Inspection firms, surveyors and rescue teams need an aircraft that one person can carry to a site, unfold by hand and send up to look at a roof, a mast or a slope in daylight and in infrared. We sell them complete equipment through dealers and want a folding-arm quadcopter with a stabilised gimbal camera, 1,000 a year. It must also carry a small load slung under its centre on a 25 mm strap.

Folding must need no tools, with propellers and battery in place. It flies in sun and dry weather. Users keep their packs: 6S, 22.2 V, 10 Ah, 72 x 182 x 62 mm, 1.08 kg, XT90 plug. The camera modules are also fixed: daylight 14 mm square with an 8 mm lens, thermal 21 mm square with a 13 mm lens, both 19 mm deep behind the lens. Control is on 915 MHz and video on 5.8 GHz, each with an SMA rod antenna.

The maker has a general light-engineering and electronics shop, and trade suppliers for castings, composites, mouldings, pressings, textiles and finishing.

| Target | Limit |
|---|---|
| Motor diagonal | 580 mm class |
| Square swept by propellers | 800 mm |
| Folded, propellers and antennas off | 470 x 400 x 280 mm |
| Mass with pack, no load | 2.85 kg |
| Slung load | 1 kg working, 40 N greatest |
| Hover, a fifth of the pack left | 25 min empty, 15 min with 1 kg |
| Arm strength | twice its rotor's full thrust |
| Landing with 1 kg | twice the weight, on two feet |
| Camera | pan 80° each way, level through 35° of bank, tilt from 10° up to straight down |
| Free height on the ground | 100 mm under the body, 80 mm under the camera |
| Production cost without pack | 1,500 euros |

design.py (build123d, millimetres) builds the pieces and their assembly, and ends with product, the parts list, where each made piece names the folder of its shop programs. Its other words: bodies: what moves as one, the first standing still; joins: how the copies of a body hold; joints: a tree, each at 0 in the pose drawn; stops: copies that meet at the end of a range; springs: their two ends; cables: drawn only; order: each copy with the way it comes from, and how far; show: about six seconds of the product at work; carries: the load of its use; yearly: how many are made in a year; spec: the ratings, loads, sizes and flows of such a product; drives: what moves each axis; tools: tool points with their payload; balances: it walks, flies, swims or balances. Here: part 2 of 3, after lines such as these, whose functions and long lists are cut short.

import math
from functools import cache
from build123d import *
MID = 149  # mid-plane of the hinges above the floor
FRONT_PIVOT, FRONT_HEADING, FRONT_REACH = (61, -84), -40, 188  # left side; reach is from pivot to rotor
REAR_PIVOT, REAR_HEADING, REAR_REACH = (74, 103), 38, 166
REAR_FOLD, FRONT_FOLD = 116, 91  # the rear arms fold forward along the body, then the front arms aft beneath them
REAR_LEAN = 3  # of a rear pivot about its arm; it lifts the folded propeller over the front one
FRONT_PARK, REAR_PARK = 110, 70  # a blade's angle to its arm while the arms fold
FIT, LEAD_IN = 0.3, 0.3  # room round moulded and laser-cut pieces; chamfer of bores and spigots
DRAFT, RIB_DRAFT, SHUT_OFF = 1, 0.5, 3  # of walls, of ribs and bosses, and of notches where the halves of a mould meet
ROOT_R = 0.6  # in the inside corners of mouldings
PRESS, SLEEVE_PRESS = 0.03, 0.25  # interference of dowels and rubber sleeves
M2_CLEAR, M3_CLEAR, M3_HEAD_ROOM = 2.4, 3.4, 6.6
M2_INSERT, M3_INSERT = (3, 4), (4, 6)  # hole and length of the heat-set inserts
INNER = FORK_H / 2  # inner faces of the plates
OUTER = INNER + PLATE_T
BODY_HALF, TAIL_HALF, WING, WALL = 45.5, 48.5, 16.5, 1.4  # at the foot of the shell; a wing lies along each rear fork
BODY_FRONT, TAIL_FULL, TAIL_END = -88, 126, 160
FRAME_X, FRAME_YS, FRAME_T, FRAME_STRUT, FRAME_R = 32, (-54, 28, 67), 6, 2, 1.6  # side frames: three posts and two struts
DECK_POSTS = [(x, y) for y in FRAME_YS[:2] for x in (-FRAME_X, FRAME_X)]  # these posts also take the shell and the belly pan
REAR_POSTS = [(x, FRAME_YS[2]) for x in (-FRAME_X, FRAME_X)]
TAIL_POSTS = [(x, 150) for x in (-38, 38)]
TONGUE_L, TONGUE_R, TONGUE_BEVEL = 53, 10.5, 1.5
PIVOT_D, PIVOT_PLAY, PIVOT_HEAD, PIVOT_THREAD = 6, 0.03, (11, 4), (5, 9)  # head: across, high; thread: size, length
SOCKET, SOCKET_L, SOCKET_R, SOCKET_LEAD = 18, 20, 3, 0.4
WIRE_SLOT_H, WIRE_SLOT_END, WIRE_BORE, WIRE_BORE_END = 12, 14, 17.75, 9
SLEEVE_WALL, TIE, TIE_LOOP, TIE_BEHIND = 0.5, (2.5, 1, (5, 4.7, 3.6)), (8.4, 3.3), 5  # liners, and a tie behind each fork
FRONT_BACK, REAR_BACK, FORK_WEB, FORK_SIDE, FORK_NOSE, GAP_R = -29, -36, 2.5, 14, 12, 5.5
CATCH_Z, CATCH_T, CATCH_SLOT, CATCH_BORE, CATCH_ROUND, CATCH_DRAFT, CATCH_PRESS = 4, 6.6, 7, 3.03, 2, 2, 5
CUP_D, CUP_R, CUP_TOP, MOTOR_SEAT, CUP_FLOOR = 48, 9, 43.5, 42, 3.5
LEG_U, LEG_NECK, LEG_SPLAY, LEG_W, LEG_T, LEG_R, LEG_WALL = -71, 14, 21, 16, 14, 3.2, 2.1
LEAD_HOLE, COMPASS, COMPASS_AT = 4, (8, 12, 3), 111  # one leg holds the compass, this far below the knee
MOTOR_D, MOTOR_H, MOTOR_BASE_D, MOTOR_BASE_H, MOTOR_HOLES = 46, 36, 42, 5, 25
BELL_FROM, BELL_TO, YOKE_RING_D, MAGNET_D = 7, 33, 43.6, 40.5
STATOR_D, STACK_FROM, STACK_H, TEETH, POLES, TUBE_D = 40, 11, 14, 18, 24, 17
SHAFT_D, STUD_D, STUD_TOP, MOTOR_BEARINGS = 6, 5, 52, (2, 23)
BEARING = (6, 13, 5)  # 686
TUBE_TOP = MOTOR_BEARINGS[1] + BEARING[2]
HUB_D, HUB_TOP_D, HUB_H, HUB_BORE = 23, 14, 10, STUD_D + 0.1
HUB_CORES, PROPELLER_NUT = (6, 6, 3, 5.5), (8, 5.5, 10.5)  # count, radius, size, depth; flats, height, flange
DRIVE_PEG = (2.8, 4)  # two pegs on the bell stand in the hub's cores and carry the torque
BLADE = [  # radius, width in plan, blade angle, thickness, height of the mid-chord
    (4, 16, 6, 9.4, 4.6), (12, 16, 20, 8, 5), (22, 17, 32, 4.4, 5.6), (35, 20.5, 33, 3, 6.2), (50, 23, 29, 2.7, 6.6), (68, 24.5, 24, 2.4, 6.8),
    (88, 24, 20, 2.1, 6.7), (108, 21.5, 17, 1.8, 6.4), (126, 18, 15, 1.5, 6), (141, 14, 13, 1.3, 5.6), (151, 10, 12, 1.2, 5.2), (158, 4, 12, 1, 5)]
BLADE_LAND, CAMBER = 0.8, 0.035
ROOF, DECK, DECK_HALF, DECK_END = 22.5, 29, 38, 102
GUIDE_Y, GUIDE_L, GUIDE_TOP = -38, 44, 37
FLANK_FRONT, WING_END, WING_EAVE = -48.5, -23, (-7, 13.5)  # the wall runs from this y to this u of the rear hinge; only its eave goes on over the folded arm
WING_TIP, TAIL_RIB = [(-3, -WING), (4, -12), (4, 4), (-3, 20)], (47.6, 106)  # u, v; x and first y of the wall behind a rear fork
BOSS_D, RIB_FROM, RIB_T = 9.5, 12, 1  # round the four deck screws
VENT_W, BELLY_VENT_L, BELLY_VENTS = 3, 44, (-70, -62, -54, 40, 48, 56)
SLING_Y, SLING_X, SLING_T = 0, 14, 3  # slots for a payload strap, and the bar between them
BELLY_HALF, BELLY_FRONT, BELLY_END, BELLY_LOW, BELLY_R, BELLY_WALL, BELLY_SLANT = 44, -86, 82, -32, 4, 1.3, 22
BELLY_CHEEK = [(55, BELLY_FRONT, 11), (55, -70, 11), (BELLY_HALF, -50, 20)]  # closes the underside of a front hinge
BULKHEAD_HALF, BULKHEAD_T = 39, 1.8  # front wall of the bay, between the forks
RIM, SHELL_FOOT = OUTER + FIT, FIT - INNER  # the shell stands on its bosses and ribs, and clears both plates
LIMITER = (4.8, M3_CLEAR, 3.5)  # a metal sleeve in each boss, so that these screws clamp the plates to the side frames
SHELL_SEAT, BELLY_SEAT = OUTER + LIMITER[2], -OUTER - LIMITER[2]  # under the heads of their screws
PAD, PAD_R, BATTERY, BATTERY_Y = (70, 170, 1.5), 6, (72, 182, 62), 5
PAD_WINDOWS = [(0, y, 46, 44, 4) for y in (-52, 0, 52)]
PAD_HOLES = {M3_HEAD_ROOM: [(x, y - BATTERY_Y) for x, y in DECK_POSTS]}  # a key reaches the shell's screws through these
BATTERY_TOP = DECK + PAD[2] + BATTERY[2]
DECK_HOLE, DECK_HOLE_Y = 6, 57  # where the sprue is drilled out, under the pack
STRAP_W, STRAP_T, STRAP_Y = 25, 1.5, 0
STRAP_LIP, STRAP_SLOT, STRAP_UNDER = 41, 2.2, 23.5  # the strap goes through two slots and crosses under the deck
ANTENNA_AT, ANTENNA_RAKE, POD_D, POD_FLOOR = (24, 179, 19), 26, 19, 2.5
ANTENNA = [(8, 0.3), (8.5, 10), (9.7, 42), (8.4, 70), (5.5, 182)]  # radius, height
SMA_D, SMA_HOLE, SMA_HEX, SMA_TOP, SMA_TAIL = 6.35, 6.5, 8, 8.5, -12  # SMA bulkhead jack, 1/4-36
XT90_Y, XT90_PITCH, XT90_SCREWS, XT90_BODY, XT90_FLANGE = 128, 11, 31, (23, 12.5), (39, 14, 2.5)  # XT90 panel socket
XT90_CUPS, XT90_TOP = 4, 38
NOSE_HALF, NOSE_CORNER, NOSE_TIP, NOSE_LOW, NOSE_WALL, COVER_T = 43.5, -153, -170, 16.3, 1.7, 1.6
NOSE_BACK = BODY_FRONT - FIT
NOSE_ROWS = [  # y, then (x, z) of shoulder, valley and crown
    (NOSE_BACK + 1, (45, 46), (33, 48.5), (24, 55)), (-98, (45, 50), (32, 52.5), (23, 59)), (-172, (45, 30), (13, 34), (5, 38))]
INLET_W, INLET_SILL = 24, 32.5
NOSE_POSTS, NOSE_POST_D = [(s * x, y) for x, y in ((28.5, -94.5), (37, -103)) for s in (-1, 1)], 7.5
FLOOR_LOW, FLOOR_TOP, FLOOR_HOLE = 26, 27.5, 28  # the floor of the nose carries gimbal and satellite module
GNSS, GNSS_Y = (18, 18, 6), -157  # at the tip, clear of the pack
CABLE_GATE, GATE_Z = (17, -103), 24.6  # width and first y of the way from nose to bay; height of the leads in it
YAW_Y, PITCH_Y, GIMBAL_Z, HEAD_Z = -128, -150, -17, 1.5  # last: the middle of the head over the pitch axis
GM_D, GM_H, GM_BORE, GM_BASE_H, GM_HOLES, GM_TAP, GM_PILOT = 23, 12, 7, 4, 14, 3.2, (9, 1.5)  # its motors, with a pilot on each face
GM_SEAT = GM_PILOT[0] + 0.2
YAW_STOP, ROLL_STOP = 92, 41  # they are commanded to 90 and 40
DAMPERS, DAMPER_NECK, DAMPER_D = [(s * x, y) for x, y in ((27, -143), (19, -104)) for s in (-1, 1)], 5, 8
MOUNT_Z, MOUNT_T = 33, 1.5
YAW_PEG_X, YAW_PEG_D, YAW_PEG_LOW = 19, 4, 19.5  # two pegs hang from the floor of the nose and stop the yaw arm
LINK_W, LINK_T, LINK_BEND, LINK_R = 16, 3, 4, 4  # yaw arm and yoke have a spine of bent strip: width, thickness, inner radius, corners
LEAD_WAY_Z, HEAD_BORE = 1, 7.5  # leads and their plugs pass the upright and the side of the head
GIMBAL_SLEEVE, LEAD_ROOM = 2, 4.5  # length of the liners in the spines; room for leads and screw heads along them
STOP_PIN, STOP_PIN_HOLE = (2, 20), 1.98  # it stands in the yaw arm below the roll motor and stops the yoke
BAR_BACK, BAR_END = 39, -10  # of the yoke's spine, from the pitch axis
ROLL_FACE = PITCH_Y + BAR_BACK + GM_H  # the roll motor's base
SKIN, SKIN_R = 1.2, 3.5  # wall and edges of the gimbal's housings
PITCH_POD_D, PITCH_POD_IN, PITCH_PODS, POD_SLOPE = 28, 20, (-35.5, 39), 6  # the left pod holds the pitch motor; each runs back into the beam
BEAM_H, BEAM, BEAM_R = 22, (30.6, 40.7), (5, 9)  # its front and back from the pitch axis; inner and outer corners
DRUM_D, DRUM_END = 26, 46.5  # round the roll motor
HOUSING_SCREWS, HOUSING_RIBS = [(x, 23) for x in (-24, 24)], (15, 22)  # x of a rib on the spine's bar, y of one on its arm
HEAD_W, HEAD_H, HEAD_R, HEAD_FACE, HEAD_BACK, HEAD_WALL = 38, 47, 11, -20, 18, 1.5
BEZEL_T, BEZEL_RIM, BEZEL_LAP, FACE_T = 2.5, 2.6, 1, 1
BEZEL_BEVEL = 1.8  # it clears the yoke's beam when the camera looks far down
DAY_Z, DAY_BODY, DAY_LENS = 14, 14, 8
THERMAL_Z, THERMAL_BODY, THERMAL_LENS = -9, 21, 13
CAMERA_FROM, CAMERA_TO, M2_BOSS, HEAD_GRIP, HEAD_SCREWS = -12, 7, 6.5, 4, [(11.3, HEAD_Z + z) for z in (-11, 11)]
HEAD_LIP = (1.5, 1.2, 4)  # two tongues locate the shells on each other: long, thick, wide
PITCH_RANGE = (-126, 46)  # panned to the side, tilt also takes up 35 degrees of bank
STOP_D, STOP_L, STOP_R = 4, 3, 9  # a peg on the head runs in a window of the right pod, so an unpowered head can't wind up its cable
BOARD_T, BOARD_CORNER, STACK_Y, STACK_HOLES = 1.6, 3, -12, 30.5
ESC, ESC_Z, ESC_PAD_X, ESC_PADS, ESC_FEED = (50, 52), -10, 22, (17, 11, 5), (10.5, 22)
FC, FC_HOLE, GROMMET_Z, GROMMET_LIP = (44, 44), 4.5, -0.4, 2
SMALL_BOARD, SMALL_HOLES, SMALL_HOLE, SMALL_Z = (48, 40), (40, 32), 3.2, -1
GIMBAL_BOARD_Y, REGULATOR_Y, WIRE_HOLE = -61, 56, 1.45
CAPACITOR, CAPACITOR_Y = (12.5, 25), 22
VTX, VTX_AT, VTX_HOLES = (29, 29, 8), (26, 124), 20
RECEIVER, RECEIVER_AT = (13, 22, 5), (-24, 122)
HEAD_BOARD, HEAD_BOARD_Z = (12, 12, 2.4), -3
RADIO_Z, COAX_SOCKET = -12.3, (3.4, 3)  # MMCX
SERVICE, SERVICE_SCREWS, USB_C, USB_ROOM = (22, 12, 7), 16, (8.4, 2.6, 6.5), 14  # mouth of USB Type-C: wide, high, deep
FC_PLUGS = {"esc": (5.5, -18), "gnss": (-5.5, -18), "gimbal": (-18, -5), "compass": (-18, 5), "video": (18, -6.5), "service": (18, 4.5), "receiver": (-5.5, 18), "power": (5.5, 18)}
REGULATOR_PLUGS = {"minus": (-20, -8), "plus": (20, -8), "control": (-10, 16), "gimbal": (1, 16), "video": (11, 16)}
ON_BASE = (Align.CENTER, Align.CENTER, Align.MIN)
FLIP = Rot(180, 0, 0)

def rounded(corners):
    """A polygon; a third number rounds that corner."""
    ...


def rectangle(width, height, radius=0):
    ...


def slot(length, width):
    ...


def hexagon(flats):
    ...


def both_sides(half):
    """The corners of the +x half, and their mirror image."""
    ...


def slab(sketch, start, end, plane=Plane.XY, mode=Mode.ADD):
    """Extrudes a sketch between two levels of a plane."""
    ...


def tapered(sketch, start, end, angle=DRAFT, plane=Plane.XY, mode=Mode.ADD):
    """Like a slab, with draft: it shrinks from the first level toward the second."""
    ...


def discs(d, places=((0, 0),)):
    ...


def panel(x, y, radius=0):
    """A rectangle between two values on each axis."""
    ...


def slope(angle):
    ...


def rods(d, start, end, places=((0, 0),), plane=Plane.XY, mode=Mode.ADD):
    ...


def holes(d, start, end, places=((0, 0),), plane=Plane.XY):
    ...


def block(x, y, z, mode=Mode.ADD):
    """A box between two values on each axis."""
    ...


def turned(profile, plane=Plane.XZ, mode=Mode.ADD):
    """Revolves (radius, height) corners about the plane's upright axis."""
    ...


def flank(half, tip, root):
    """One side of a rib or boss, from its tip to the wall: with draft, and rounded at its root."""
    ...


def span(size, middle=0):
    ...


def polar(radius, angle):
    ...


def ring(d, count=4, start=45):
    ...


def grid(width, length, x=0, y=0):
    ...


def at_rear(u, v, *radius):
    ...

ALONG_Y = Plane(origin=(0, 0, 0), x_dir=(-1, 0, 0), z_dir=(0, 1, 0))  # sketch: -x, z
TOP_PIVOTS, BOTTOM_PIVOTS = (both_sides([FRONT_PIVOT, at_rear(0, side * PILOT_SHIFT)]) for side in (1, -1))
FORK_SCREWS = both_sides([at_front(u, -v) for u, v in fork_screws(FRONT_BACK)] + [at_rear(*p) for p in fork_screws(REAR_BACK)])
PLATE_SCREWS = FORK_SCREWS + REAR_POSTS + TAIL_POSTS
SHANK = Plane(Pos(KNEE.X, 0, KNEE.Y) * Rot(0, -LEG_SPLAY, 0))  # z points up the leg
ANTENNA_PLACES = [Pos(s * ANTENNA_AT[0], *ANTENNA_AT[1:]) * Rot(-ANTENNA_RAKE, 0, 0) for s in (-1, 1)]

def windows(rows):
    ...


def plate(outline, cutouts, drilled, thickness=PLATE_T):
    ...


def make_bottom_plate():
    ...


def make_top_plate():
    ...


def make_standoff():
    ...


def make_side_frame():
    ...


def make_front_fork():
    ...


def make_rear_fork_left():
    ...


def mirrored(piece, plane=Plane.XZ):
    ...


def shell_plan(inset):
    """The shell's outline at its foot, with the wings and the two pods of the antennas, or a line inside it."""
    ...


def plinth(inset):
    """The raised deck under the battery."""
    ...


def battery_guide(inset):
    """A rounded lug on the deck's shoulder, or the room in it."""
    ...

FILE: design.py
def shell_body(inset):
    """The shell as a solid, or the room in it."""
    with BuildPart() as body:
        tapered(shell_plan(inset), SHELL_FOOT, ROOF - inset)
        for place in ANTENNA_PLACES:  # the seats of the antennas slant
            slab(panel(span(2 * POD_D), (-16, POD_D)), -POD_FLOOR * inset / WALL, POD_D, Plane(place), Mode.SUBTRACT)
        if inset:  # rounded wherever the roof meets a wall
            under_deck = body.part & Pos(0, DECK_END + 5 - inset) * Box(2 * BODY_HALF, 400, 100, align=(Align.CENTER, Align.MAX, Align.CENTER), mode=Mode.PRIVATE)
            fillet([e for face in body.faces() if face.normal_at().Z > 0.5 for e in face.edges()], ROOT_R)
            add(under_deck)
        add(plinth(inset))
        with Locations(*[Pos(0, GUIDE_Y) * Rot(0, 0, turn) for turn in (0, 180)]):
            add(battery_guide(inset))
    return body.part


@cache
def shell_room():
    """All that opens downward: the room, and the notches for plates, hinges, cables and the service port."""
    eave, tail = at_rear(WING_EAVE[0], 4 - WING), TAIL_FULL - 2
    hinge = [eave, at_rear(WING_EAVE[0], -WING - 6), at_rear(FORK_NOSE, -WING - 6), at_rear(FORK_NOSE, 28), (TAIL_HALF + 6, tail), (BODY_HALF - 3, tail), (BODY_HALF - 3, REAR_PIVOT[1])]
    swing = [at_rear(u, v) for u, v in ((WING_END, 4 - WING), (WING_END, -WING - 6), (0, -WING - 6), (0, 4 - WING))]
    with BuildPart() as room:
        add(shell_body(WALL))
        tapered(panel(span(4 * DECK_HALF), (BODY_FRONT - 8, FLANK_FRONT)), SHELL_FOOT, RIM, SHUT_OFF)
        tapered(panel(span(CABLE_GATE[0]), span(10, BODY_FRONT)), OUTER, GATE_Z + 1.1, SHUT_OFF)
        tapered(panel(span(USB_ROOM), span(10, TAIL_END)), SHELL_FOOT, SERVICE[2] + SHELL_FOOT, SHUT_OFF)
        tapered(discs(M3_HEAD_ROOM, [p for p in FORK_SCREWS if p[1] < 0 and abs(p[0]) > BODY_HALF]), OUTER, OUTER + 2.3, SHUT_OFF)
        tapered(discs(PIVOT_HEAD[0] + 2.5, [p for p in TOP_PIVOTS if p[1] > 0]), OUTER, ROOF + 1, SHUT_OFF)
        for side in (-1, 1):
            for corners, top in ((hinge, RIM), (swing, WING_EAVE[1])):
                tapered(rounded([(side * x, y) for x, y in corners]), SHELL_FOOT, top, SHUT_OFF)
            slab(Pos(side * TAIL_RIB[0], 0) * rounded(both_sides(flank(WALL / 2 - 0.1, SHELL_FOOT, ROOF - WALL))), TAIL_RIB[1], TAIL_FULL + 1, ALONG_Y, Mode.SUBTRACT)
            for y in (DECK_POSTS[0][1], DECK_POSTS[-1][1], DECK_END - 8):  # ribs carry the battery down to the plate
                slab(Pos(y, 0) * rounded(both_sides(flank(RIB_T / 2, OUTER, DECK - WALL))), side * RIB_FROM, side * FRAME_X, Plane.YZ, Mode.SUBTRACT)
        for post in DECK_POSTS:
            turned([(0, OUTER), *flank(BOSS_D / 2, OUTER, DECK - WALL), (0, DECK - WALL + 1)], Plane(Pos(*post) * Plane.XZ.location), Mode.SUBTRACT)
    return room.part


def shell_moulding():
    with BuildPart() as shell:
        add(shell_body(0))
        add(shell_room(), mode=Mode.SUBTRACT)
        holes(LIMITER[0], OUTER, SHELL_SEAT, DECK_POSTS)
        tapered(discs(M3_HEAD_ROOM, DECK_POSTS), SHELL_SEAT, DECK, -RIB_DRAFT, mode=Mode.SUBTRACT)
        for side in (-1, 1):
            block((side * STRAP_LIP, side * (STRAP_LIP + STRAP_SLOT)), span(STRAP_W + 2, STRAP_Y), (OUTER, DECK), Mode.SUBTRACT)
        slab(Pos(0, XT90_Y) * rectangle(XT90_FLANGE[0] + 1, XT90_FLANGE[1] + 1, 3), OUTER, ROOF, mode=Mode.SUBTRACT)
    return shell.part


def make_shell():
    """Air leaves under the pods."""
    with BuildPart() as shell:
        add(shell_moulding())
        holes(DECK_HOLE, DECK - WALL, DECK, [(0, DECK_HOLE_Y)])
        for place in ANTENNA_PLACES:
            holes(SMA_HOLE, -POD_FLOOR - 1, 1, plane=Plane(place))
    return shell.part


def belly(inset):
    """The hull under the bay, or the room in it."""
    plan = rounded(both_sides(BELLY_CHEEK + [(BELLY_HALF, BELLY_END, 14)]))
    if inset:
        plan = offset(plan, -inset / polar(1, BELLY_SLANT)[0], mode=Mode.PRIVATE)
    with BuildPart() as hull:
        tapered(plan, -OUTER, BELLY_LOW + inset, BELLY_SLANT)
        fillet(hull.edges().group_by(Axis.Z)[0], BELLY_R - inset)
    return hull.part


@cache
def belly_room():
    """All that opens upward. Beams take a slung load to the four posts."""
    floor = BELLY_LOW + BELLY_WALL
    with BuildPart() as room:
        add(belly(BELLY_WALL))
        tapered(panel(span(2 * BULKHEAD_HALF), (BELLY_FRONT, BELLY_FRONT + BULKHEAD_T)), -OUTER, BELLY_LOW, -RIB_DRAFT, mode=Mode.SUBTRACT)
        for x in span(2 * FRAME_X):
            slab(Pos(x, 0) * rounded(both_sides(flank(WALL / 2, -OUTER, floor))), *FRAME_YS[:2], ALONG_Y, Mode.SUBTRACT)
        for y in span(STRAP_W + 5, SLING_Y):
            slab(Pos(y, 0) * rounded(both_sides(flank(WALL / 2, -OUTER - 3, floor))), *span(2 * FRAME_X), Plane.YZ, Mode.SUBTRACT)
        block(span(2 * SLING_X), span(STRAP_W + 5, SLING_Y), (BELLY_LOW, BELLY_LOW + SLING_T), Mode.SUBTRACT)
        for post in DECK_POSTS:
            turned([(0, -OUTER), *flank(BOSS_D / 2, -OUTER, floor), (0, floor - 1)], Plane(Pos(*post) * Plane.XZ.location), Mode.SUBTRACT)
        rods(M3_HEAD_ROOM, -OUTER - 2, -OUTER, [p for p in FORK_SCREWS + REAR_POSTS if p[1] < BELLY_END + 3])
    return room.part


def make_belly_pan():
    with BuildPart() as pan:
        add(belly(0))
        add(belly_room(), mode=Mode.SUBTRACT)
        tapered(panel(span(2 * BULKHEAD_HALF), (BELLY_FRONT, BELLY_FRONT + BULKHEAD_T)), -OUTER, INNER - FIT, RIB_DRAFT)
        holes(LIMITER[0], BELLY_SEAT, -OUTER, DECK_POSTS)
        tapered(discs(M3_HEAD_ROOM, DECK_POSTS), BELLY_SEAT, BELLY_LOW, -RIB_DRAFT, mode=Mode.SUBTRACT)
        for x in span(2 * SLING_X):
            slab(panel(span(4, x), span(STRAP_W + 2, SLING_Y), 1), BELLY_LOW, BELLY_LOW + SLING_T, mode=Mode.SUBTRACT)
        for y in BELLY_VENTS:
            slab(Pos(0, y) * slot(BELLY_VENT_L, VENT_W), BELLY_LOW, BELLY_LOW + BELLY_WALL, mode=Mode.SUBTRACT)
    return pan.part


def make_battery_pad():
    return plate(rectangle(*PAD[:2], PAD_R), windows(PAD_WINDOWS), PAD_HOLES, PAD[2])


def nose_plan(inset):
    half, back = NOSE_HALF - inset, NOSE_BACK - inset
    with BuildSketch() as plan:
        with BuildLine():
            Polyline((half, NOSE_CORNER + inset / 2), (half, back), (-half, back), (-half, NOSE_CORNER + inset / 2))
            ThreePointArc((-half, NOSE_CORNER + inset / 2), (0, NOSE_TIP + inset), (half, NOSE_CORNER + inset / 2))
        make_face()
        fillet(plan.vertices().group_by(Axis.Y)[0], 7 - inset)
        if inset:
            fillet(plan.vertices().group_by(Axis.Y)[-1], 2 * ROOT_R)
    return plan.sketch


def under_cover(depth, rows=NOSE_ROWS):
    """All that lies a depth or more below the nose's facets."""
    sections = [ALONG_Y.offset(y) * rounded(both_sides([(facets[0][0], 0)] + [(x, z - depth) for x, z in facets])) for y, *facets in rows]
    return loft(sections, ruled=True, mode=Mode.PRIVATE)


YAW_COVER_HALF = LINK_W / 2 + SKIN
YAW_PEG_Y = (YAW_PEG_X * polar(1, YAW_STOP)[0] - YAW_COVER_HALF - YAW_PEG_D / 2) / polar(1, YAW_STOP)[1]


@cache
def tray_room():
    """All that opens downward."""
    with BuildPart() as room:
        tapered(nose_plan(NOSE_WALL), NOSE_LOW, FLOOR_LOW, RIB_DRAFT)
        fillet(room.edges().group_by(Axis.Z)[-1], ROOT_R)
        tapered(panel(span(4 * NOSE_HALF), span(14, NOSE_BACK)), NOSE_LOW, OUTER, SHUT_OFF)  # its back stands on the top plate
        tapered(panel(span(CABLE_GATE[0]), (CABLE_GATE[1], NOSE_BACK + 3), 2), NOSE_LOW, FLOOR_TOP, SHUT_OFF)
        tapered(discs(NOSE_POST_D, NOSE_POSTS), OUTER, FLOOR_TOP, -RIB_DRAFT, mode=Mode.SUBTRACT)
        for x, y in NOSE_POSTS:  # a web to the nearest wall
            web = panel(span(3, x), (y, NOSE_BACK - 1)) if y > NOSE_BACK - NOSE_POST_D else panel((x, math.copysign(NOSE_HALF - 1, x)), span(3, y))
            tapered(web, OUTER, FLOOR_TOP, -RIB_DRAFT, mode=Mode.SUBTRACT)
        tapered(discs(YAW_PEG_D, [(x, YAW_Y + YAW_PEG_Y) for x in span(2 * YAW_PEG_X)]), YAW_PEG_LOW, FLOOR_TOP, -RIB_DRAFT, mode=Mode.SUBTRACT)
        tapered(discs(M3_CLEAR, NOSE_POSTS), FLOOR_TOP, OUTER, -RIB_DRAFT)
    return room.part


def make_nose_tray():
    with BuildPart() as tray:
        tapered(nose_plan(0), NOSE_LOW, 60, RIB_DRAFT)
        fillet([e for e in tray.edges().group_by(Axis.Z)[0] if e.center().Y < NOSE_BACK - 1], 1)
        add(under_cover(COVER_T), mode=Mode.INTERSECT)
        tapered(nose_plan(NOSE_WALL + 0.1), FLOOR_TOP, 60, -RIB_DRAFT, mode=Mode.SUBTRACT)
        fillet(tray.edges().filter_by_position(Axis.Z, *span(0.1, FLOOR_TOP)), ROOT_R)
        add(tray_room(), mode=Mode.SUBTRACT)
        for side in (-1, 1):  # air inlet under the crown
            tapered(panel((side, side * INLET_W / 2), span(10, NOSE_TIP)), INLET_SILL, INLET_SILL + 6, -SHUT_OFF, mode=Mode.SUBTRACT)
        holes(FLOOR_HOLE, FLOOR_LOW, FLOOR_TOP, [(0, YAW_Y)])
        holes(DAMPER_NECK, FLOOR_LOW, FLOOR_TOP, DAMPERS)
    return tray.part


def make_nose_cover():
    with BuildPart() as bores:
        tapered(discs(M3_INSERT[0], NOSE_POSTS), FLOOR_TOP, FLOOR_TOP + M3_INSERT[1] + 0.5, RIB_DRAFT)
        tapered(discs(M3_CLEAR, NOSE_POSTS), FLOOR_TOP + M3_INSERT[1], 60)
        add(under_cover(COVER_T), mode=Mode.INTERSECT)
    with BuildPart() as cover:
        tapered(nose_plan(0), FLOOR_TOP, 60, RIB_DRAFT)
        add(under_cover(COVER_T), mode=Mode.SUBTRACT)
        tapered(discs(NOSE_POST_D - 0.5, NOSE_POSTS), FLOOR_TOP, 60, -DRAFT)
        add(under_cover(0), mode=Mode.INTERSECT)
        add(bores.part, mode=Mode.SUBTRACT)
    return cover.part


# Gimbal. The mount plate and the yaw arm are drawn about the yaw axis, the rest about the pitch axis.

MOUNT_DAMPERS = [(x, y - YAW_Y) for x, y in DAMPERS]
MOUNT_HOLES = {M2_CLEAR: ring(GM_HOLES), DAMPER_NECK: MOUNT_DAMPERS, GM_SEAT: [(0, 0)]}


def mount_outline():
    (fx, fy), (rx, ry) = MOUNT_DAMPERS[1], MOUNT_DAMPERS[3]
    return rounded(both_sides([(10, -13, 12), (fx + 4, fy - 7, 5), (fx + 7, fy + 3.5, 5), (13, 3, 8), (rx + 7.5, ry + 3, 5), (rx - 2.5, ry + 7.5, 5), (6, 13, 5)]))


def make_mount_plate():
    return plate(mount_outline(), [], MOUNT_HOLES, MOUNT_T)


YAW_ARM_TOP, YAW_ARM_FACE = MOUNT_Z - GM_H, ROLL_FACE - YAW_Y
YAW_ARM_LOW, YAW_ARM_BACK = YAW_ARM_TOP - LINK_T, YAW_ARM_FACE + LINK_T
STOP_PIN_Z = GIMBAL_Z - (BEAM_H + STOP_PIN[0]) / 2 / math.cos(math.radians(ROLL_STOP))
YAW_ARM_NOSE, YAW_ARM_FOOT = -LINK_W / 2 - 1, STOP_PIN_Z - 3.5
M2_HEAD_ROOM, M2_GRIP = 4.3, 2.5  # counterbore, and what a screw clamps in a moulding


def make_yaw_arm():
    side = [(YAW_ARM_NOSE, YAW_ARM_TOP), (YAW_ARM_BACK, YAW_ARM_TOP, LINK_BEND + LINK_T), (YAW_ARM_BACK, YAW_ARM_FOOT), (YAW_ARM_FACE, YAW_ARM_FOOT),
            (YAW_ARM_FACE, YAW_ARM_LOW, LINK_BEND), (YAW_ARM_NOSE, YAW_ARM_LOW)]
    with BuildPart() as link:
        slab(rounded(side), *span(LINK_W), Plane.YZ)
        fillet(link.edges().filter_by(Axis.Z).group_by(Axis.Y)[0] + link.edges().filter_by(Axis.Y).group_by(Axis.Z)[0], LINK_R)
        holes(GM_SEAT, YAW_ARM_LOW, YAW_ARM_TOP)
        holes(M2_CLEAR, YAW_ARM_LOW, YAW_ARM_TOP, ring(GM_HOLES))
        for d, places in ((GM_SEAT, [(0, GIMBAL_Z), (0, LEAD_WAY_Z)]), (M2_CLEAR, [(x, GIMBAL_Z + z) for x, z in ring(GM_HOLES)]), (STOP_PIN_HOLE, [(0, STOP_PIN_Z)])):
            holes(d, YAW_ARM_FACE, YAW_ARM_BACK, places, ALONG_Y)
    return link.part


def yaw_cover(inset):
    """Half of the housing round the yaw arm and its leads, or the room in it, which is open toward both motors."""
    out, step, drum = SKIN - inset, GM_D / 2 + 0.8, GIMBAL_Z + DRUM_D / 2 + 0.5
    nose, top, back, foot = YAW_ARM_NOSE - 0.8 - out, YAW_ARM_TOP + 1.3 + out, YAW_ARM_BACK + LEAD_ROOM + out, YAW_ARM_FOOT - 0.8 - out
    front, low, under, behind = YAW_ARM_FACE - LEAD_ROOM - 0.6 - out, YAW_ARM_LOW - LEAD_ROOM - out, YAW_ARM_TOP - FIT, YAW_ARM_FACE + FIT - inset
    side = [(nose, top)] if inset else [(nose, under), (step, under), (step, top)]
    side += [(back, top, 10 - inset), (back, foot, 5 - inset), (behind, foot), (behind, drum - inset), (front, drum - inset), (front, low, 5 + inset), (nose, low, 4 - inset)]
    with BuildPart() as half:
        tapered(rounded(side), 0, YAW_COVER_HALF - inset, SHUT_OFF, Plane.YZ)
        fillet(half.edges().group_by(Axis.X)[-1], 0.4 if inset else 1)
    return half.part


def make_yaw_cover_left():
    with BuildPart() as cover:
        add(yaw_cover(0))
        add(yaw_cover(SKIN), mode=Mode.SUBTRACT)
    return cover.part


def make_yaw_cover_right():
    return mirrored(make_yaw_cover_left(), Plane.YZ)


PITCH_BASE, BAR_FRONT = HEAD_W / 2 + GM_H, BAR_BACK - LINK_T  # the pitch motor's base
YOKE_OUT = PITCH_BASE + LINK_T
STOP_SWING = (PITCH_RANGE[1] - PITCH_RANGE[0]) / 2  # of the peg, to each side of the housing's seam


def yoke_end(length):
    """The arm round the pitch axis, and a length behind it."""
    with BuildSketch() as end:
        Circle(GM_HOLES / 2 + 3.5)
        Rectangle(length, LINK_W, align=(Align.MIN, Align.CENTER))
        Rectangle(4 * length, LINK_W, mode=Mode.INTERSECT)
    return end.sketch


@cache
def make_yoke():
    plan = [(BAR_END, BAR_BACK), (YOKE_OUT, BAR_BACK, LINK_BEND + LINK_T), (YOKE_OUT, 0), (PITCH_BASE, 0), (PITCH_BASE, BAR_FRONT, LINK_BEND), (BAR_END, BAR_FRONT)]
    with BuildPart() as yoke:
        slab(rounded(plan), *span(LINK_W))
        slab(yoke_end(LINK_W), PITCH_BASE, YOKE_OUT, Plane.YZ)
        for plane, start in ((ALONG_Y, BAR_FRONT), (Plane.YZ, PITCH_BASE)):
            holes(GM_SEAT, start, start + LINK_T, plane=plane)
            holes(M2_CLEAR, start, start + LINK_T, ring(GM_HOLES), plane)
    return yoke.part

def housing(inset):
    """The upper half of the yoke's housing as a solid, or the room in it: two pods that run back into a beam, and a drum round the roll motor."""
    r, beam, back, (near, far), (cos, sin) = PITCH_POD_D / 2 - inset, BEAM_H / 2 - inset, BEAM[1] - inset, PITCH_PODS, polar(1, POD_SLOPE)
    side = [(-r, -1), (-r, r * (1 + sin) / cos, r), ((r - beam * cos) / sin, beam, 40), (back + 1, beam), (back + 1, -1)]
    plan = [(near + inset, -r - 2), (far - inset, -r - 2), (far - inset, PITCH_POD_D / 2 - 4 - inset / 5, 10 - inset), (-near - inset, PITCH_POD_D / 2 + 4 - inset / 5, 10 + inset),
            (-near - inset, back, BEAM_R[1] - inset), (near + inset, back, BEAM_R[1] - inset)]
    drum = [(0, BEAM[0] + 1.5 + inset / 2), (BEAM_H / 2 - 1 - inset, BEAM[0] + 1.5 + inset / 2), (DRUM_D / 2 - inset, BAR_BACK - 1.5 + inset / 4, 4 - inset),
            (DRUM_D / 2 - inset, DRUM_END + 2 * inset), (0, DRUM_END + 2 * inset + DRUM_D / 2 * slope(SHUT_OFF))]
    with BuildPart() as roll_drum:
        turned(drum, Plane.XY)
        tapered(panel(span(2 * DRUM_D), (BEAM[0], DRUM_END + 2 * inset)), 0, DRUM_D, SHUT_OFF, mode=Mode.INTERSECT)
    with BuildPart() as half:
        slab(rounded(side), near - 1, far + 1, Plane.YZ)
        tapered(rounded(plan), 0, PITCH_POD_D, mode=Mode.INTERSECT)
        fillet([e for e in half.edges() if e.center().Z > beam - 2 and (abs(e.center().X) > PITCH_POD_IN or e.center().Y > back - 1)], SKIN_R - inset)
        tapered(panel(span(2 * (PITCH_POD_IN + inset)), (-PITCH_POD_D, BEAM[0] + inset), BEAM_R[0] + inset), 0, PITCH_POD_D, -DRAFT, mode=Mode.SUBTRACT)
        fillet([e for e in half.edges(Select.LAST) if e.center().Z > 0.1 and abs(e.center().X) < PITCH_POD_IN + inset + FIT and e.center().Y < BEAM[0] + inset + FIT], ROOT_R + SKIN - inset)
        add(roll_drum.part)
    return half.part


@cache
def housing_room():
    """All that opens toward the seam. Two ribs have a notch that clamps the spine."""
    y, z = polar(STOP_R, STOP_SWING)
    edge = Pos(y, z) * Rot(0, 0, -SHUT_OFF) * panel((-STOP_D / 2, 30), span(40))  # the peg meets it
    with BuildPart() as windows_in_pods:
        slab(discs(GM_D + 1), PITCH_POD_IN - 3, PITCH_POD_IN + 2, Plane.YZ)
        slab((discs(2 * (STOP_R + FIT) + STOP_D) & edge) + discs(HEAD_BORE), 3 - PITCH_POD_IN, -2 - PITCH_POD_IN, Plane.YZ)
        block(span(100), span(100), (-20, 0), Mode.SUBTRACT)
        tapered(panel(span(2 * PITCH_POD_IN - 4), span(100)), 0, PITCH_POD_D, -SHUT_OFF - DRAFT, mode=Mode.SUBTRACT)
    with BuildPart() as room:
        add([housing(SKIN), windows_in_pods.part])
        block(span(RIB_T, HOUSING_RIBS[0]), BEAM, (LINK_W / 2 - 1, BEAM_H), Mode.SUBTRACT)
        block((PITCH_BASE - 2, PITCH_PODS[1]), span(RIB_T, HOUSING_RIBS[1]), (LINK_W / 2 - 0.5, BEAM_H), Mode.SUBTRACT)
        block(span(4, HOUSING_RIBS[0]), (BAR_FRONT - 0.1, BAR_BACK + FIT), (0, LINK_W / 2))
        block((PITCH_BASE - 0.1, YOKE_OUT + 0.1), span(4, HOUSING_RIBS[1]), (0, LINK_W / 2))
        tapered(discs(M2_BOSS, HOUSING_SCREWS), 0, BEAM_H, -RIB_DRAFT, mode=Mode.SUBTRACT)
    return room.part


def housing_half():
    with BuildPart() as half:
        add(housing(0))
        add(housing_room(), mode=Mode.SUBTRACT)
    return half.part


def insert_bores(places, deep, plane=Plane.XY):
    """For M2 inserts, and cored on down to the wall."""
    holes(M2_INSERT[0], 0, M2_INSERT[1] + 0.5, places, plane)
    tapered(discs(M2_INSERT[0] - FIT, places), M2_INSERT[1], deep, RIB_DRAFT, plane, Mode.SUBTRACT)


def make_yoke_housing_upper():
    with BuildPart() as half:
        add(housing_half())
        insert_bores(HOUSING_SCREWS, BEAM_H / 2 - SKIN)
    return half.part


def make_yoke_housing_lower():
    with BuildPart() as half:
        add(mirrored(housing_half(), Plane.XY))
        holes(M2_CLEAR, -M2_GRIP, 0, HOUSING_SCREWS)
        tapered(discs(M2_HEAD_ROOM, HOUSING_SCREWS), -M2_GRIP, -BEAM_H, -RIB_DRAFT, mode=Mode.SUBTRACT)
    return half.part


def head_outline(inset):
    return rectangle(HEAD_W - 2 * inset, HEAD_H - 2 * inset, HEAD_R - inset)


def head_body(inset):
    """The left half of the head, or the room in it: square in front, and rounded behind."""
    half = HEAD_W / 2 - inset
    with BuildPart() as head:
        tapered(panel((HEAD_FACE + inset, HEAD_BACK - inset), span(HEAD_H - 2 * inset, HEAD_Z)), 0, half, RIB_DRAFT, Plane.YZ)
        fillet(head.edges().group_by(Axis.X)[-1].filter_by(Axis.Y), HEAD_R - inset)
        fillet([e for e in head.faces().sort_by(Axis.Y)[-1].edges() if e.center().X > 1], HEAD_R - 1 - inset)
    return head.part


@cache
def head_room():
    """All that opens toward the seam. Two ribs cradle the cameras."""
    lenses = ((DAY_Z, DAY_BODY, DAY_LENS), (THERMAL_Z, THERMAL_BODY, THERMAL_LENS))
    with BuildPart() as room:
        add(head_body(HEAD_WALL))
        for ends in (span(2.4, CAMERA_FROM), (CAMERA_TO + FIT, CAMERA_TO + FIT + RIB_T)):
            tapered(panel(ends, span(2 * HEAD_H)), 0, HEAD_W, -RIB_DRAFT, Plane.YZ, Mode.SUBTRACT)
        fillet([e for face in room.faces() if abs(face.normal_at().Y) > 0.99 and face.center().Y < CAMERA_TO + 2 for e in face.edges() if e.center().X > 1], ROOT_R)
        tapered(discs(M2_BOSS, HEAD_SCREWS), 0, HEAD_W, -RIB_DRAFT, Plane.YZ, Mode.SUBTRACT)
        for z, body, lens in lenses:
            tapered(panel((CAMERA_FROM - 0.1, 0), span(body + FIT, z)), 0, body / 2, RIB_DRAFT, Plane.YZ)
            rods(lens + FIT, HEAD_FACE - 2, CAMERA_FROM, [(0, z)], ALONG_Y)
        tapered(panel((HEAD_FACE - 1, HEAD_W), span(2 * HEAD_H)), 0, HEAD_W / 2, SHUT_OFF, Plane.YZ, Mode.INTERSECT)
    return room.part


def head_half():
    with BuildPart() as half:
        add(head_body(0))
        add(head_room(), mode=Mode.SUBTRACT)
    return half.part


def make_camera_shell_left():
    long, thick, wide = HEAD_LIP
    with BuildPart() as shell:
        add(head_half())
        for wall, inward in ((HEAD_FACE + HEAD_WALL, 1), (HEAD_BACK - HEAD_WALL, -1)):
            z = span(wide, (DAY_Z + THERMAL_Z + THERMAL_LENS / 2 - DAY_LENS / 2) / 2)
            block((-long, 0), (wall + inward * FIT / 2, wall + inward * (FIT / 2 + thick)), z)
            tapered(panel((wall - inward * FIT, wall + inward * (FIT / 2 + thick)), z), 0, HEAD_W / 2 - 1 if inward > 0 else HEAD_R + 2, -RIB_DRAFT, Plane.YZ)
        rods(GM_HOLES + 5, HEAD_W / 2 - M2_GRIP, HEAD_W / 2 - 1, plane=Plane.YZ)
        holes(GM_PILOT[0] + FIT, HEAD_W / 2 - M2_GRIP, HEAD_W, plane=Plane.YZ)
        holes(M2_CLEAR, HEAD_W / 2 - M2_GRIP, HEAD_W, ring(GM_HOLES), Plane.YZ)
        insert_bores(HEAD_SCREWS, HEAD_W / 2 - 3.3, Plane.YZ)
    return shell.part


def make_camera_shell_right():
    with BuildPart() as shell:
        add(mirrored(head_half(), Plane.YZ))
        rods(STOP_D, 1 - HEAD_W / 2, -STOP_L - HEAD_W / 2, [polar(STOP_R, PITCH_RANGE[1] - STOP_SWING)], Plane.YZ)
        holes(HEAD_BORE, -HEAD_W, HEAD_WALL - HEAD_W / 2, plane=Plane.YZ)
        holes(M2_CLEAR, -HEAD_GRIP, 0, HEAD_SCREWS, Plane.YZ)
        tapered(discs(M2_HEAD_ROOM, HEAD_SCREWS), -HEAD_GRIP, -HEAD_W, -RIB_DRAFT, Plane.YZ, Mode.SUBTRACT)
    return shell.part


FACE_HOLES = {DAY_LENS + 0.6: [(0, DAY_Z - HEAD_Z)], THERMAL_LENS + 0.6: [(0, THERMAL_Z - HEAD_Z)]}


def face_outline():
    return head_outline(BEZEL_RIM - BEZEL_LAP + FIT)


def make_face_plate():
    return plate(face_outline(), [], FACE_HOLES, FACE_T)


def make_bezel():
    with BuildPart() as bezel:
        slab(head_outline(0), 0, BEZEL_T)
        chamfer(bezel.edges().group_by(Axis.Z)[-1], BEZEL_BEVEL)
        slab(head_outline(BEZEL_RIM), 0, BEZEL_T, mode=Mode.SUBTRACT)
        slab(head_outline(BEZEL_RIM - BEZEL_LAP), 0, FACE_T, mode=Mode.SUBTRACT)
    return bezel.part


# Circuit boards


def board(size, pitch, hole, wires=()):
    with BuildPart() as card:
        slab(rectangle(*size, BOARD_CORNER), 0, BOARD_T)
        holes(hole, 0, BOARD_T, grid(*pitch))
        for place in wires:
            holes(WIRE_HOLE, 0, BOARD_T, [place])
    return card.part


def make_flight_controller():
    return board(FC, (STACK_HOLES, STACK_HOLES), FC_HOLE)


def make_regulator_board():
    return board(SMALL_BOARD, SMALL_HOLES, SMALL_HOLE, [REGULATOR_PLUGS["plus"], REGULATOR_PLUGS["minus"]])


def make_gimbal_board():
    return board(SMALL_BOARD, SMALL_HOLES, SMALL_HOLE)


# Bought units


def make_motor_base():
    with BuildPart() as base:
        turned([(0, 0), (MOTOR_BASE_D / 2 - 1, 0), (MOTOR_BASE_D / 2, 1), (MOTOR_BASE_D / 2, MOTOR_BASE_H), (TUBE_D / 2, MOTOR_BASE_H), (TUBE_D / 2, TUBE_TOP), (0, TUBE_TOP)])
        holes(BEARING[1] - 2, 0, MOTOR_H)
        holes(BEARING[1], 0, MOTOR_BEARINGS[0] + BEARING[2])
        holes(BEARING[1], MOTOR_BEARINGS[1], MOTOR_H)
        holes(3, 0, MOTOR_BASE_H, ring(MOTOR_HOLES))
        holes(9, 0, MOTOR_BASE_H, ring(29, 4, 0))
    return base.part


def make_motor_stator():
    with BuildPart() as stack:
        with BuildSketch(Plane.XY.offset(STACK_FROM)):
            Circle(STATOR_D / 2)
            Circle(STATOR_D / 2 - 1.2, mode=Mode.SUBTRACT)
            with PolarLocations(STATOR_D / 2, TEETH, 180 / TEETH):
                Rectangle(4, 1.6, mode=Mode.SUBTRACT)
            with PolarLocations(14.5, TEETH):
                Rectangle(10, 2)
            Circle(11.5)
            Circle(TUBE_D / 2, mode=Mode.SUBTRACT)
        extrude(amount=STACK_H)
    return stack.part


def make_motor_winding():
    with BuildPart() as coil:
        slab(rounded([(12, -1.9), (18.4, -2.8), (18.4, 2.8), (12, 1.9)]), STACK_FROM - 2.5, STACK_FROM + STACK_H + 2.5)
        block((10, 20), span(2), (STACK_FROM, STACK_FROM + STACK_H), Mode.SUBTRACT)
    with BuildPart() as winding:
        with PolarLocations(0, TEETH):
            add(coil.part)
        turned([(10.5, STACK_FROM - 2), (12.5, STACK_FROM - 2), (12.5, STACK_FROM - 0.5), (10.5, STACK_FROM - 0.5)])  # links between the coils
    return winding.part


def make_motor_bell():
    with BuildPart() as bell:
        turned([(YOKE_RING_D / 2, BELL_FROM), (MOTOR_D / 2, BELL_FROM), (MOTOR_D / 2, BELL_TO - 3), (MOTOR_D / 2 - 2.5, BELL_TO - 0.5), (9, BELL_TO), (9, MOTOR_H),
                (SHAFT_D / 2, MOTOR_H), (SHAFT_D / 2, TUBE_TOP), (4, TUBE_TOP), (7, BELL_TO - 3), (YOKE_RING_D / 2 - 1, BELL_TO - 3), (YOKE_RING_D / 2, BELL_TO - 4)])
        for k in range(6):  # windows between six spokes
            slab(Rot(0, 0, 60 * k) * rounded([(11, -3.5, 1.5), (17.5, -7.5, 2), (20, 0, 12), (17.5, 7.5, 2), (11, 3.5, 1.5)]), BELL_TO - 4, BELL_TO, mode=Mode.SUBTRACT)
        rods(DRIVE_PEG[0], MOTOR_H, MOTOR_H + DRIVE_PEG[1], ring(2 * HUB_CORES[1], 2, 90))
    return bell.part


def make_motor_magnets():
    with BuildPart() as magnets:
        turned([(MAGNET_D / 2, STACK_FROM - 1), (YOKE_RING_D / 2, STACK_FROM - 1), (YOKE_RING_D / 2, STACK_FROM + STACK_H), (MAGNET_D / 2, STACK_FROM + STACK_H)])
        with Locations((0, 0, STACK_FROM)), PolarLocations(MAGNET_D / 2, POLES):
            Box(6, 0.8, STACK_H, align=ON_BASE, mode=Mode.SUBTRACT)
    return magnets.part


def make_motor_shaft():
    r, stud, clip = SHAFT_D / 2, STUD_D / 2, MOTOR_BEARINGS[0]
    with BuildPart() as shaft:  # with its retaining ring
        turned([(0, -0.5), (r, -0.5), (r, clip - 0.8), (r + 1, clip - 0.8), (r + 1, clip), (r, clip), (r, MOTOR_H),
                (stud, MOTOR_H), (stud, STUD_TOP - 0.5), (stud - 0.5, STUD_TOP), (0, STUD_TOP)])
    return shaft.part


def blade_point(row, share, side):
    """A point of a blade's section, from trailing edge (0) to leading edge (1), on its upper or lower side."""
    radius, width, angle, thick, height = row
    y = width * (share - 0.5)
    fullness = math.sin(math.pi * share ** 1.5)
    return Vector(radius, y, height + y * math.tan(math.radians(angle)) + CAMBER * width * 4 * share * (1 - share) + side * (BLADE_LAND + (thick - BLADE_LAND) * fullness) / 2)


def blade():
    sections = []
    for row in BLADE:
        upper, lower = ([blade_point(row, k / 6, side) for k in range(7)] for side in (1, -1))
        sides = [Edge.make_spline(points, parameters=list(range(7))) for points in (upper, lower[::-1])]
        sections.append(Wire([sides[0], Edge.make_line(upper[-1], lower[-1]), sides[1], Edge.make_line(lower[0], upper[0])]))
    return Solid.make_loft(sections)


@cache
def make_propeller_ccw():
    count, radius, d, deep = HUB_CORES
    with BuildPart() as propeller:
        turned([(0, 0), (HUB_D / 2 - 2, 0), (HUB_D / 2, HUB_H / 2, 5), (HUB_TOP_D / 2 + 1.5, HUB_H, 4), (0, HUB_H)], Plane.XZ.rotated((0, 0, 60)))
        with PolarLocations(0, 3):
            add(blade())
        with PolarLocations(radius, count, 30):
            Cone(d / 2, d / 2 - 0.15, deep, align=ON_BASE, mode=Mode.SUBTRACT)
        holes(HUB_BORE, 0, HUB_H)
    return propeller.part


def make_propeller_cw():
    return mirrored(make_propeller_ccw())


def make_propeller_nut():
    flats, high, flange = PROPELLER_NUT
    with BuildPart() as body:
        slab(hexagon(flats), 0, high)
        turned([(0, 0), (flats, 0), (flats * 0.58, high * 0.55), (flats * 0.42, high, 0.5), (0, high)], mode=Mode.INTERSECT)
        turned([(0, 0), (flange / 2, 0), (flange / 2, 0.4), (flats / 2 - 0.2, 1.6), (0, 1.6)])
        holes(STUD_D, 0, high)
    return body.part


def tube(outside, bore, length):
    with BuildPart() as body:
        rods(outside, 0, length)
        holes(bore, 0, length)
    return body.part


def sleeve(hole, length):
    """A silicone liner, at its size before it is pushed into the hole."""
    return tube(hole + SLEEVE_PRESS, hole + SLEEVE_PRESS - 2 * SLEEVE_WALL, length)


def make_cable_tie():
    """Closed round three phase wires that lie one above the other."""
    width, thick, (head_l, head_w, head_h) = TIE
    with BuildPart() as tie:
        slab(slot(TIE_LOOP[0] + 2 * thick, TIE_LOOP[1] + 2 * thick), *span(width))
        with Locations((TIE_LOOP[0] / 2 + head_h / 2, 0)):
            Box(head_h, head_l, head_w)
        slab(slot(*TIE_LOOP), *span(head_w), mode=Mode.SUBTRACT)
    return tie.part


def make_bearing_inner():
    return tube(8.2, BEARING[0], BEARING[2])


def make_bearing_outer():
    return tube(BEARING[1], 8.6, BEARING[2])


def make_gimbal_stator():
    bore, pilot, high = GM_BORE / 2, GM_PILOT[0] / 2, GM_PILOT[1]
    with BuildPart() as stator:
        turned([(bore, -high), (pilot - LEAD_IN, -high), (pilot, LEAD_IN - high), (pilot, 0), (GM_D / 2, 0), (GM_D / 2, GM_BASE_H), (9, GM_BASE_H), (9, GM_H - 4), (bore, GM_H - 4)])
        holes(2, 0, GM_TAP, ring(GM_HOLES))
    return stator.part


def make_gimbal_rotor():
    bore, pilot, top = GM_BORE / 2, GM_PILOT[0] / 2, GM_H + GM_PILOT[1]
    with BuildPart() as rotor:
        turned([(9.2, GM_BASE_H + 0.3), (GM_D / 2, GM_BASE_H + 0.3), (GM_D / 2, GM_H - 0.8), (GM_D / 2 - 0.8, GM_H), (pilot, GM_H), (pilot, top - LEAD_IN), (pilot - LEAD_IN, top),
                (bore, top), (bore, GM_H - 3.9), (9.2, GM_H - 3.9)])
        holes(2, GM_H - GM_TAP, GM_H, ring(GM_HOLES))
    return rotor.part


def make_damper():
    neck, ball, low, high, head = DAMPER_NECK / 2, DAMPER_D / 2, FLOOR_TOP - FLOOR_LOW, MOUNT_Z - FLOOR_LOW, 1.2
    with BuildPart() as damper:
        turned([(1.2, -head), (ball - 0.3, -head, 0.8), (ball - 0.3, 0), (neck, 0), (neck, low), (ball, low, 1), (ball, high, 1), (neck, high),
                (neck, high + MOUNT_T), (ball - 0.3, high + MOUNT_T), (ball - 0.3, high + MOUNT_T + head, 0.8), (1.2, high + MOUNT_T + head)])
    return damper.part


def camera(body, lens, reach):
    with BuildPart() as module:
        block(span(body), span(body), (-CAMERA_TO, -CAMERA_FROM))
        rods(lens, -CAMERA_FROM, reach)
        holes(lens - 3, reach - 0.6, reach)
    return module.part


def make_day_camera():
    return camera(DAY_BODY, DAY_LENS, FACE_T - HEAD_FACE)


def make_thermal_camera():
    return camera(THERMAL_BODY, THERMAL_LENS, FACE_T - HEAD_FACE)


def module(size, top):
    """A small board with a can or chip on it."""
    with BuildPart() as unit:
        slab(rectangle(*size[:2], 1), 0, size[2] / 2)
        slab(rectangle(*top, 1), size[2] / 2, size[2])
    return unit.part


def make_head_board():
    return module(HEAD_BOARD, (4, 6))


def make_gnss_module():
    return module(GNSS, (15, 15))


def make_receiver():
    with BuildPart() as unit:
        add(module(RECEIVER, (10, 14)))
        rods(COAX_SOCKET[0], 0, RECEIVER[1] / 2 + COAX_SOCKET[1], [(0, RADIO_Z + INNER)], ALONG_Y)
    return unit.part


def make_compass():
    with BuildPart() as unit:
        slab(rectangle(COMPASS[0], COMPASS[2], 0.5), 0, COMPASS[1])
    return unit.part


def make_service_module():
    with BuildPart() as unit:
        slab(rectangle(*SERVICE[:2], 1), 0, SERVICE[2])
        slab(Pos(0, SERVICE[2] / 2) * slot(*USB_C[:2]), SERVICE[1] / 2 - USB_C[2], SERVICE[1] / 2, ALONG_Y, Mode.SUBTRACT)
        holes(2, 0, 5, [(x, 0) for x in span(SERVICE_SCREWS)])
    return unit.part


def make_speed_controller():
    with BuildPart() as esc:
        slab(rectangle(*ESC, 3), 0, BOARD_T)
        holes(3.2, 0, BOARD_T, grid(STACK_HOLES, STACK_HOLES))
        with Locations((0, 0, -1)), GridLocations(7, 7, 6, 3):  # switches underneath
            Box(6, 5, 1, align=ON_BASE)
        block(span(36), span(22), (BOARD_T, BOARD_T + 2))  # heat sink
        with Locations((0, 0, BOARD_T + 2)), GridLocations(4, 0, 9, 1):
            Box(1.5, 22, 2, align=ON_BASE)
        block(span(9, FC_PLUGS["esc"][0]), (-ESC[1] / 2, 4 - ESC[1] / 2), (BOARD_T, BOARD_T + 3))  # signal socket
    return esc.part


def make_capacitor():
    with BuildPart() as can:
        rods(CAPACITOR[0], 0, CAPACITOR[1])
        fillet(can.edges().filter_by(GeomType.CIRCLE), 0.8)
    return can.part


def make_video_transmitter():
    with BuildPart() as unit:
        slab(rectangle(*VTX[:2], 2), 0, VTX[2])
        slab(rectangle(25, 25, 2), VTX[2], VTX[2] + 7)  # its fan
        holes(23, VTX[2] + 1, VTX[2] + 7)
        rods(12, VTX[2], VTX[2] + 6.5)
        with Locations((0, 0, VTX[2] + 1)), PolarLocations(8, 7):
            Box(6, 0.8, 5, align=ON_BASE, rotation=(0, 0, 25))
        holes(2, 0, 5, grid(VTX_HOLES, VTX_HOLES))
        rods(COAX_SOCKET[0], 0, VTX[1] / 2 + COAX_SOCKET[1], [(0, RADIO_Z + INNER)], ALONG_Y)
    return unit.part


def make_grommet():
    top = 2 * GROMMET_LIP + BOARD_T
    with BuildPart() as grommet:
        turned([(1.5, 0), (3.2, 0), (3.2, GROMMET_LIP), (FC_HOLE / 2, GROMMET_LIP), (FC_HOLE / 2, top - GROMMET_LIP), (3.2, top - GROMMET_LIP), (3.2, top), (1.5, top)])
    return grommet.part


def make_battery():
    with BuildPart() as pack:
        Box(*BATTERY, align=ON_BASE)
        fillet(pack.edges(), 2)
    return pack.part


def make_strap():
    half, top, t = BATTERY[0] / 2, BATTERY_TOP, STRAP_T
    inner = both_sides([(STRAP_LIP, STRAP_UNDER, 0.5), (STRAP_LIP, GUIDE_TOP), (half, top, 2)])
    outer = both_sides([(STRAP_LIP + t, STRAP_UNDER - t, 0.5 + t), (STRAP_LIP + t, GUIDE_TOP), (half + t, top + t, 4)])
    with BuildPart() as strap:
        slab(rounded(outer) - rounded(inner), *span(STRAP_W), Plane.XZ)
        slab(rounded([(1 - half, top + 1), (half, top + 1), (half + 4, top - 2, 1), (half + 5, top + 2, 3), (half - 5, top + 7, 8),
                      (-10, top + 5.5, 60), (1 - half, top + 3, 1)]), *span(STRAP_W - 2), Plane.XZ)  # its end, turned back through the buckle
    return strap.part


def make_xt90_socket():
    pins = [(x, 0) for x in span(XT90_PITCH)]
    with BuildPart() as socket:
        slab(rectangle(*XT90_FLANGE[:2], 3), OUTER, OUTER + XT90_FLANGE[2])
        slab(rectangle(*XT90_BODY, 3), 9, 24)
        slab(xt90_key(), 13, 24, mode=Mode.SUBTRACT)
        rods(4.5, XT90_CUPS, 22, pins)
        holes(3.2, OUTER, 24, [(x, 0) for x in span(XT90_SCREWS)])
    return socket.part


def xt90_key():
    return rounded([(-10, -5), (7, -5), (10, -2), (10, 2), (7, 5), (-10, 5)])


def make_xt90_plug():
    with BuildPart() as plug:
        slab(xt90_key(), 13.5, 24)
        slab(rectangle(*XT90_BODY, 3), 24, XT90_TOP)
        holes(4.5, 13, 23, [(x, 0) for x in span(XT90_PITCH)])
    return plug.part


def make_antenna():
    with BuildPart() as antenna:
        turned([(0, SMA_TOP), (SMA_D / 2, SMA_TOP), (SMA_D / 2, 2.5), (5, 2.5), (5, ANTENNA[0][1])] + ANTENNA[:-1] + [(*ANTENNA[-1], 1.5), (0, ANTENNA[-1][1])])
        block(span(3), (-12, -7.5), (18, 54), Mode.SUBTRACT)  # slot of its knuckle
    return antenna.part


def make_sma_jack():
    with BuildPart() as jack:
        slab(hexagon(SMA_HEX), -POD_FLOOR - 2, -POD_FLOOR)
        rods(SMA_D, -POD_FLOOR, SMA_TOP)
        rods(4, SMA_TAIL, -POD_FLOOR)
    return jack.part


def nut(d, flats, height, collar=0):
    with BuildPart() as body:
        slab(hexagon(flats), 0, height)
        if collar:
            turned([(0, height), (flats * 0.47, height), (flats * 0.4, collar), (0, collar)])
        holes(d, 0, max(height, collar))
    return body.part


def cap_screw(d, length, head, high, key):
    with BuildPart() as screw:
        turned([(0, -length), (d * 0.38, -length), (d / 2, d * 0.12 - length), (d / 2, 0), (head / 2, 0), (head / 2, high * 0.9), (head * 0.46, high), (0, high)])
        slab(hexagon(key), high * 0.45, high, mode=Mode.SUBTRACT)
    return screw.part


def m2_screw(length):
    return cap_screw(2, length, 3.8, 2, 1.5)


def m3_screw(length):
    """Button head."""
    with BuildPart() as screw:
        turned([(0, -length), (1.15, -length), (1.5, 0.36 - length), (1.5, 0), (2.85, 0), (2.85, 0.3), (2.2, 1.2, 1.5), (1.25, 1.65), (0, 1.65)])
        slab(hexagon(2), 0.65, 1.65, mode=Mode.SUBTRACT)
    return screw.part


def insert(d, size):
    with BuildPart() as bush:
        rods(size[0], -size[1], 0)
        holes(d, -size[1], 0)
    return bush.part


def dowel(d, length):
    with BuildPart() as pin:
        rods(d, 0, length)
        chamfer(pin.edges().filter_by(GeomType.CIRCLE), d / 10)
    return pin.part


# Where the pieces stand


class Limb:
    """One of the four arms: its frames, and the names of its copies and bodies."""

    def __init__(self, number, front, side, blade):
        self.number, self.front, self.side = number, front, side
        (x, y), heading, self.reach, self.back = (FRONT_PIVOT, FRONT_HEADING, FRONT_REACH, FRONT_BACK) if front else (REAR_PIVOT, REAR_HEADING, REAR_REACH, REAR_BACK)
        self.name = f"{'front' if front else 'rear'} {'left' if side > 0 else 'right'}"
        self.hand = -side if front else side  # the side of the catch, away from the fold; +1 also turns anticlockwise
        self.heading = heading if side > 0 else 180 - heading
        self.fold, lean, park = (FRONT_FOLD, 0, FRONT_PARK) if front else (REAR_FOLD, REAR_LEAN, REAR_PARK)
        self.hinge = BODY * Pos(side * x, y) * Rot(0, 0, self.heading)
        self.pivot = self.hinge * Rot(-self.hand * lean, 0, 0)
        self.fork = self.pivot * (Rot() if self.hand > 0 else FLIP)
        self.catch = self.pivot * Pos(0, 0, CATCH_Z) * (Rot() if self.hand > 0 else FLIP)
        self.arm = self.hinge * Pos(self.reach, 0)
        self.motor = self.arm * Pos(0, 0, MOTOR_SEAT)
        self.rotor = self.motor * Rot(0, 0, blade - self.heading)
        self.parked = self.hand * (side * park - blade + self.heading) % 120  # the rotor's turn from where it stands
        self.arm_copy = f"{'Front' if front else 'Rear'} arm-{2 - number % 2}"
        self.fork_copy = f"Front fork-{number}" if front else f"Rear fork {'left' if side > 0 else 'right'}-1"
        self.tongue_copy = f"Tongue {'ABDC'[number - 1]}-1"
        self.propeller_copy = f"Propeller {'CCW' if self.hand > 0 else 'CW'}-{1 if front else 2}"

    def own(self, *pieces, each=1):
        return [f"{piece}-{(self.number - 1) * each + k + 1}" for piece in pieces for k in range(each)]


BODY = Pos(0, 0, MID)
LIMBS = [Limb(1, True, -1, -8), Limb(2, True, 1, -35), Limb(3, False, -1, 35), Limb(4, False, 1, -39)]  # last: where a blade points
YAW = BODY * Pos(0, YAW_Y, 0)
HEAD = BODY * Pos(0, PITCH_Y, GIMBAL_Z)
GIMBAL_MOTORS = [YAW * Pos(0, 0, MOUNT_Z) * FLIP, BODY * Pos(0, ROLL_FACE, GIMBAL_Z) * Rot(90, 0, 0), HEAD * Pos(PITCH_BASE, 0, 0) * Rot(0, -90, 0)]
OUTWARD_RIGHT, OUTWARD_LEFT, FORWARD = Rot(0, -90, 0), Rot(0, 90, 0), Rot(90, 0, 0)
SLEEVE_SEAT = GM_PILOT[1] + FIT
GIMBAL_SLEEVES = [GIMBAL_MOTORS[0] * Pos(0, 0, GM_H + SLEEVE_SEAT), GIMBAL_MOTORS[1] * FLIP * Pos(0, 0, SLEEVE_SEAT),
                  *[BODY * Pos(0, ROLL_FACE + LINK_T / 2 + y, LEAD_WAY_Z) * FORWARD for y in (GIMBAL_SLEEVE, 0)], GIMBAL_MOTORS[1] * Pos(0, 0, GM_H + SLEEVE_SEAT)]
FACE = HEAD * Pos(0, HEAD_FACE, HEAD_Z) * FORWARD
GROMMET_TOP = GROMMET_Z + 2 * GROMMET_LIP + BOARD_T
FORK_SLEEVE, TONGUE_SLEEVE = 6, TONGUE_L - SOCKET_L - WIRE_SLOT_END  # lengths
COMPASS_LIMB = LIMBS[2]
COMPASS_OUT = LEG_W / 2 - LEG_WALL - COMPASS[2] / 2
COMPASS_PLACE = COMPASS_LIMB.arm * SHANK.location * Pos(COMPASS_OUT, 0, -COMPASS_AT) * Rot(0, 0, 90)
M3_WASHER, M5_WASHER, M5_NUT = (7, 3.2, 0.5), (10, 5.3, 1), (5, 8, 4.7, 6.2)


def above(places, z):
    return [BODY * Pos(x, y, z) for x, y in places]


def below(places, z):
    return [place * FLIP for place in above(places, z)]


def point(frame, *xyz):
    return (frame * Pos(*xyz)).position


def way(frame, *xyz):
    return point(frame, *xyz) - frame.position


if __name__ == "__main__":
    m3 = {length: m3_screw(length) for length in (6, 8, 10, 16, 30)}
    m2 = {length: m2_screw(length) for length in (4, 5, 6, 8)}
    m3_insert, m2_insert, m3_nut = insert(3, M3_INSERT), insert(2, M2_INSERT), nut(3, 5.5, 2.4, 4)
    make = cache(lambda piece, *sizes: piece(*sizes))
    assembly = Compound(children=[
        BODY * Pos(0, 0, -OUTER) * make_bottom_plate(),  # Bottom plate-1
        BODY * Pos(0, 0, INNER) * make_top_plate(),  # Top plate-1
        *[BODY * Pos(x, 0, 0) * Plane.YZ.location * make(make_side_frame) for x in (-FRAME_X, FRAME_X)],  # Side frame
        *[place * make(make_standoff) for place in above(TAIL_POSTS, -INNER)],  # Standoff
        *[place * m3[6] for place in below(PLATE_SCREWS, -OUTER)],  # Bottom screw
        *[place * m3[6] for place in above(PLATE_SCREWS, OUTER)],  # Top screw
        *[limb.fork * make(make_front_fork) for limb in LIMBS if limb.front],  # Front fork
        LIMBS[3].fork * make_rear_fork_left(),  # Rear fork left-1
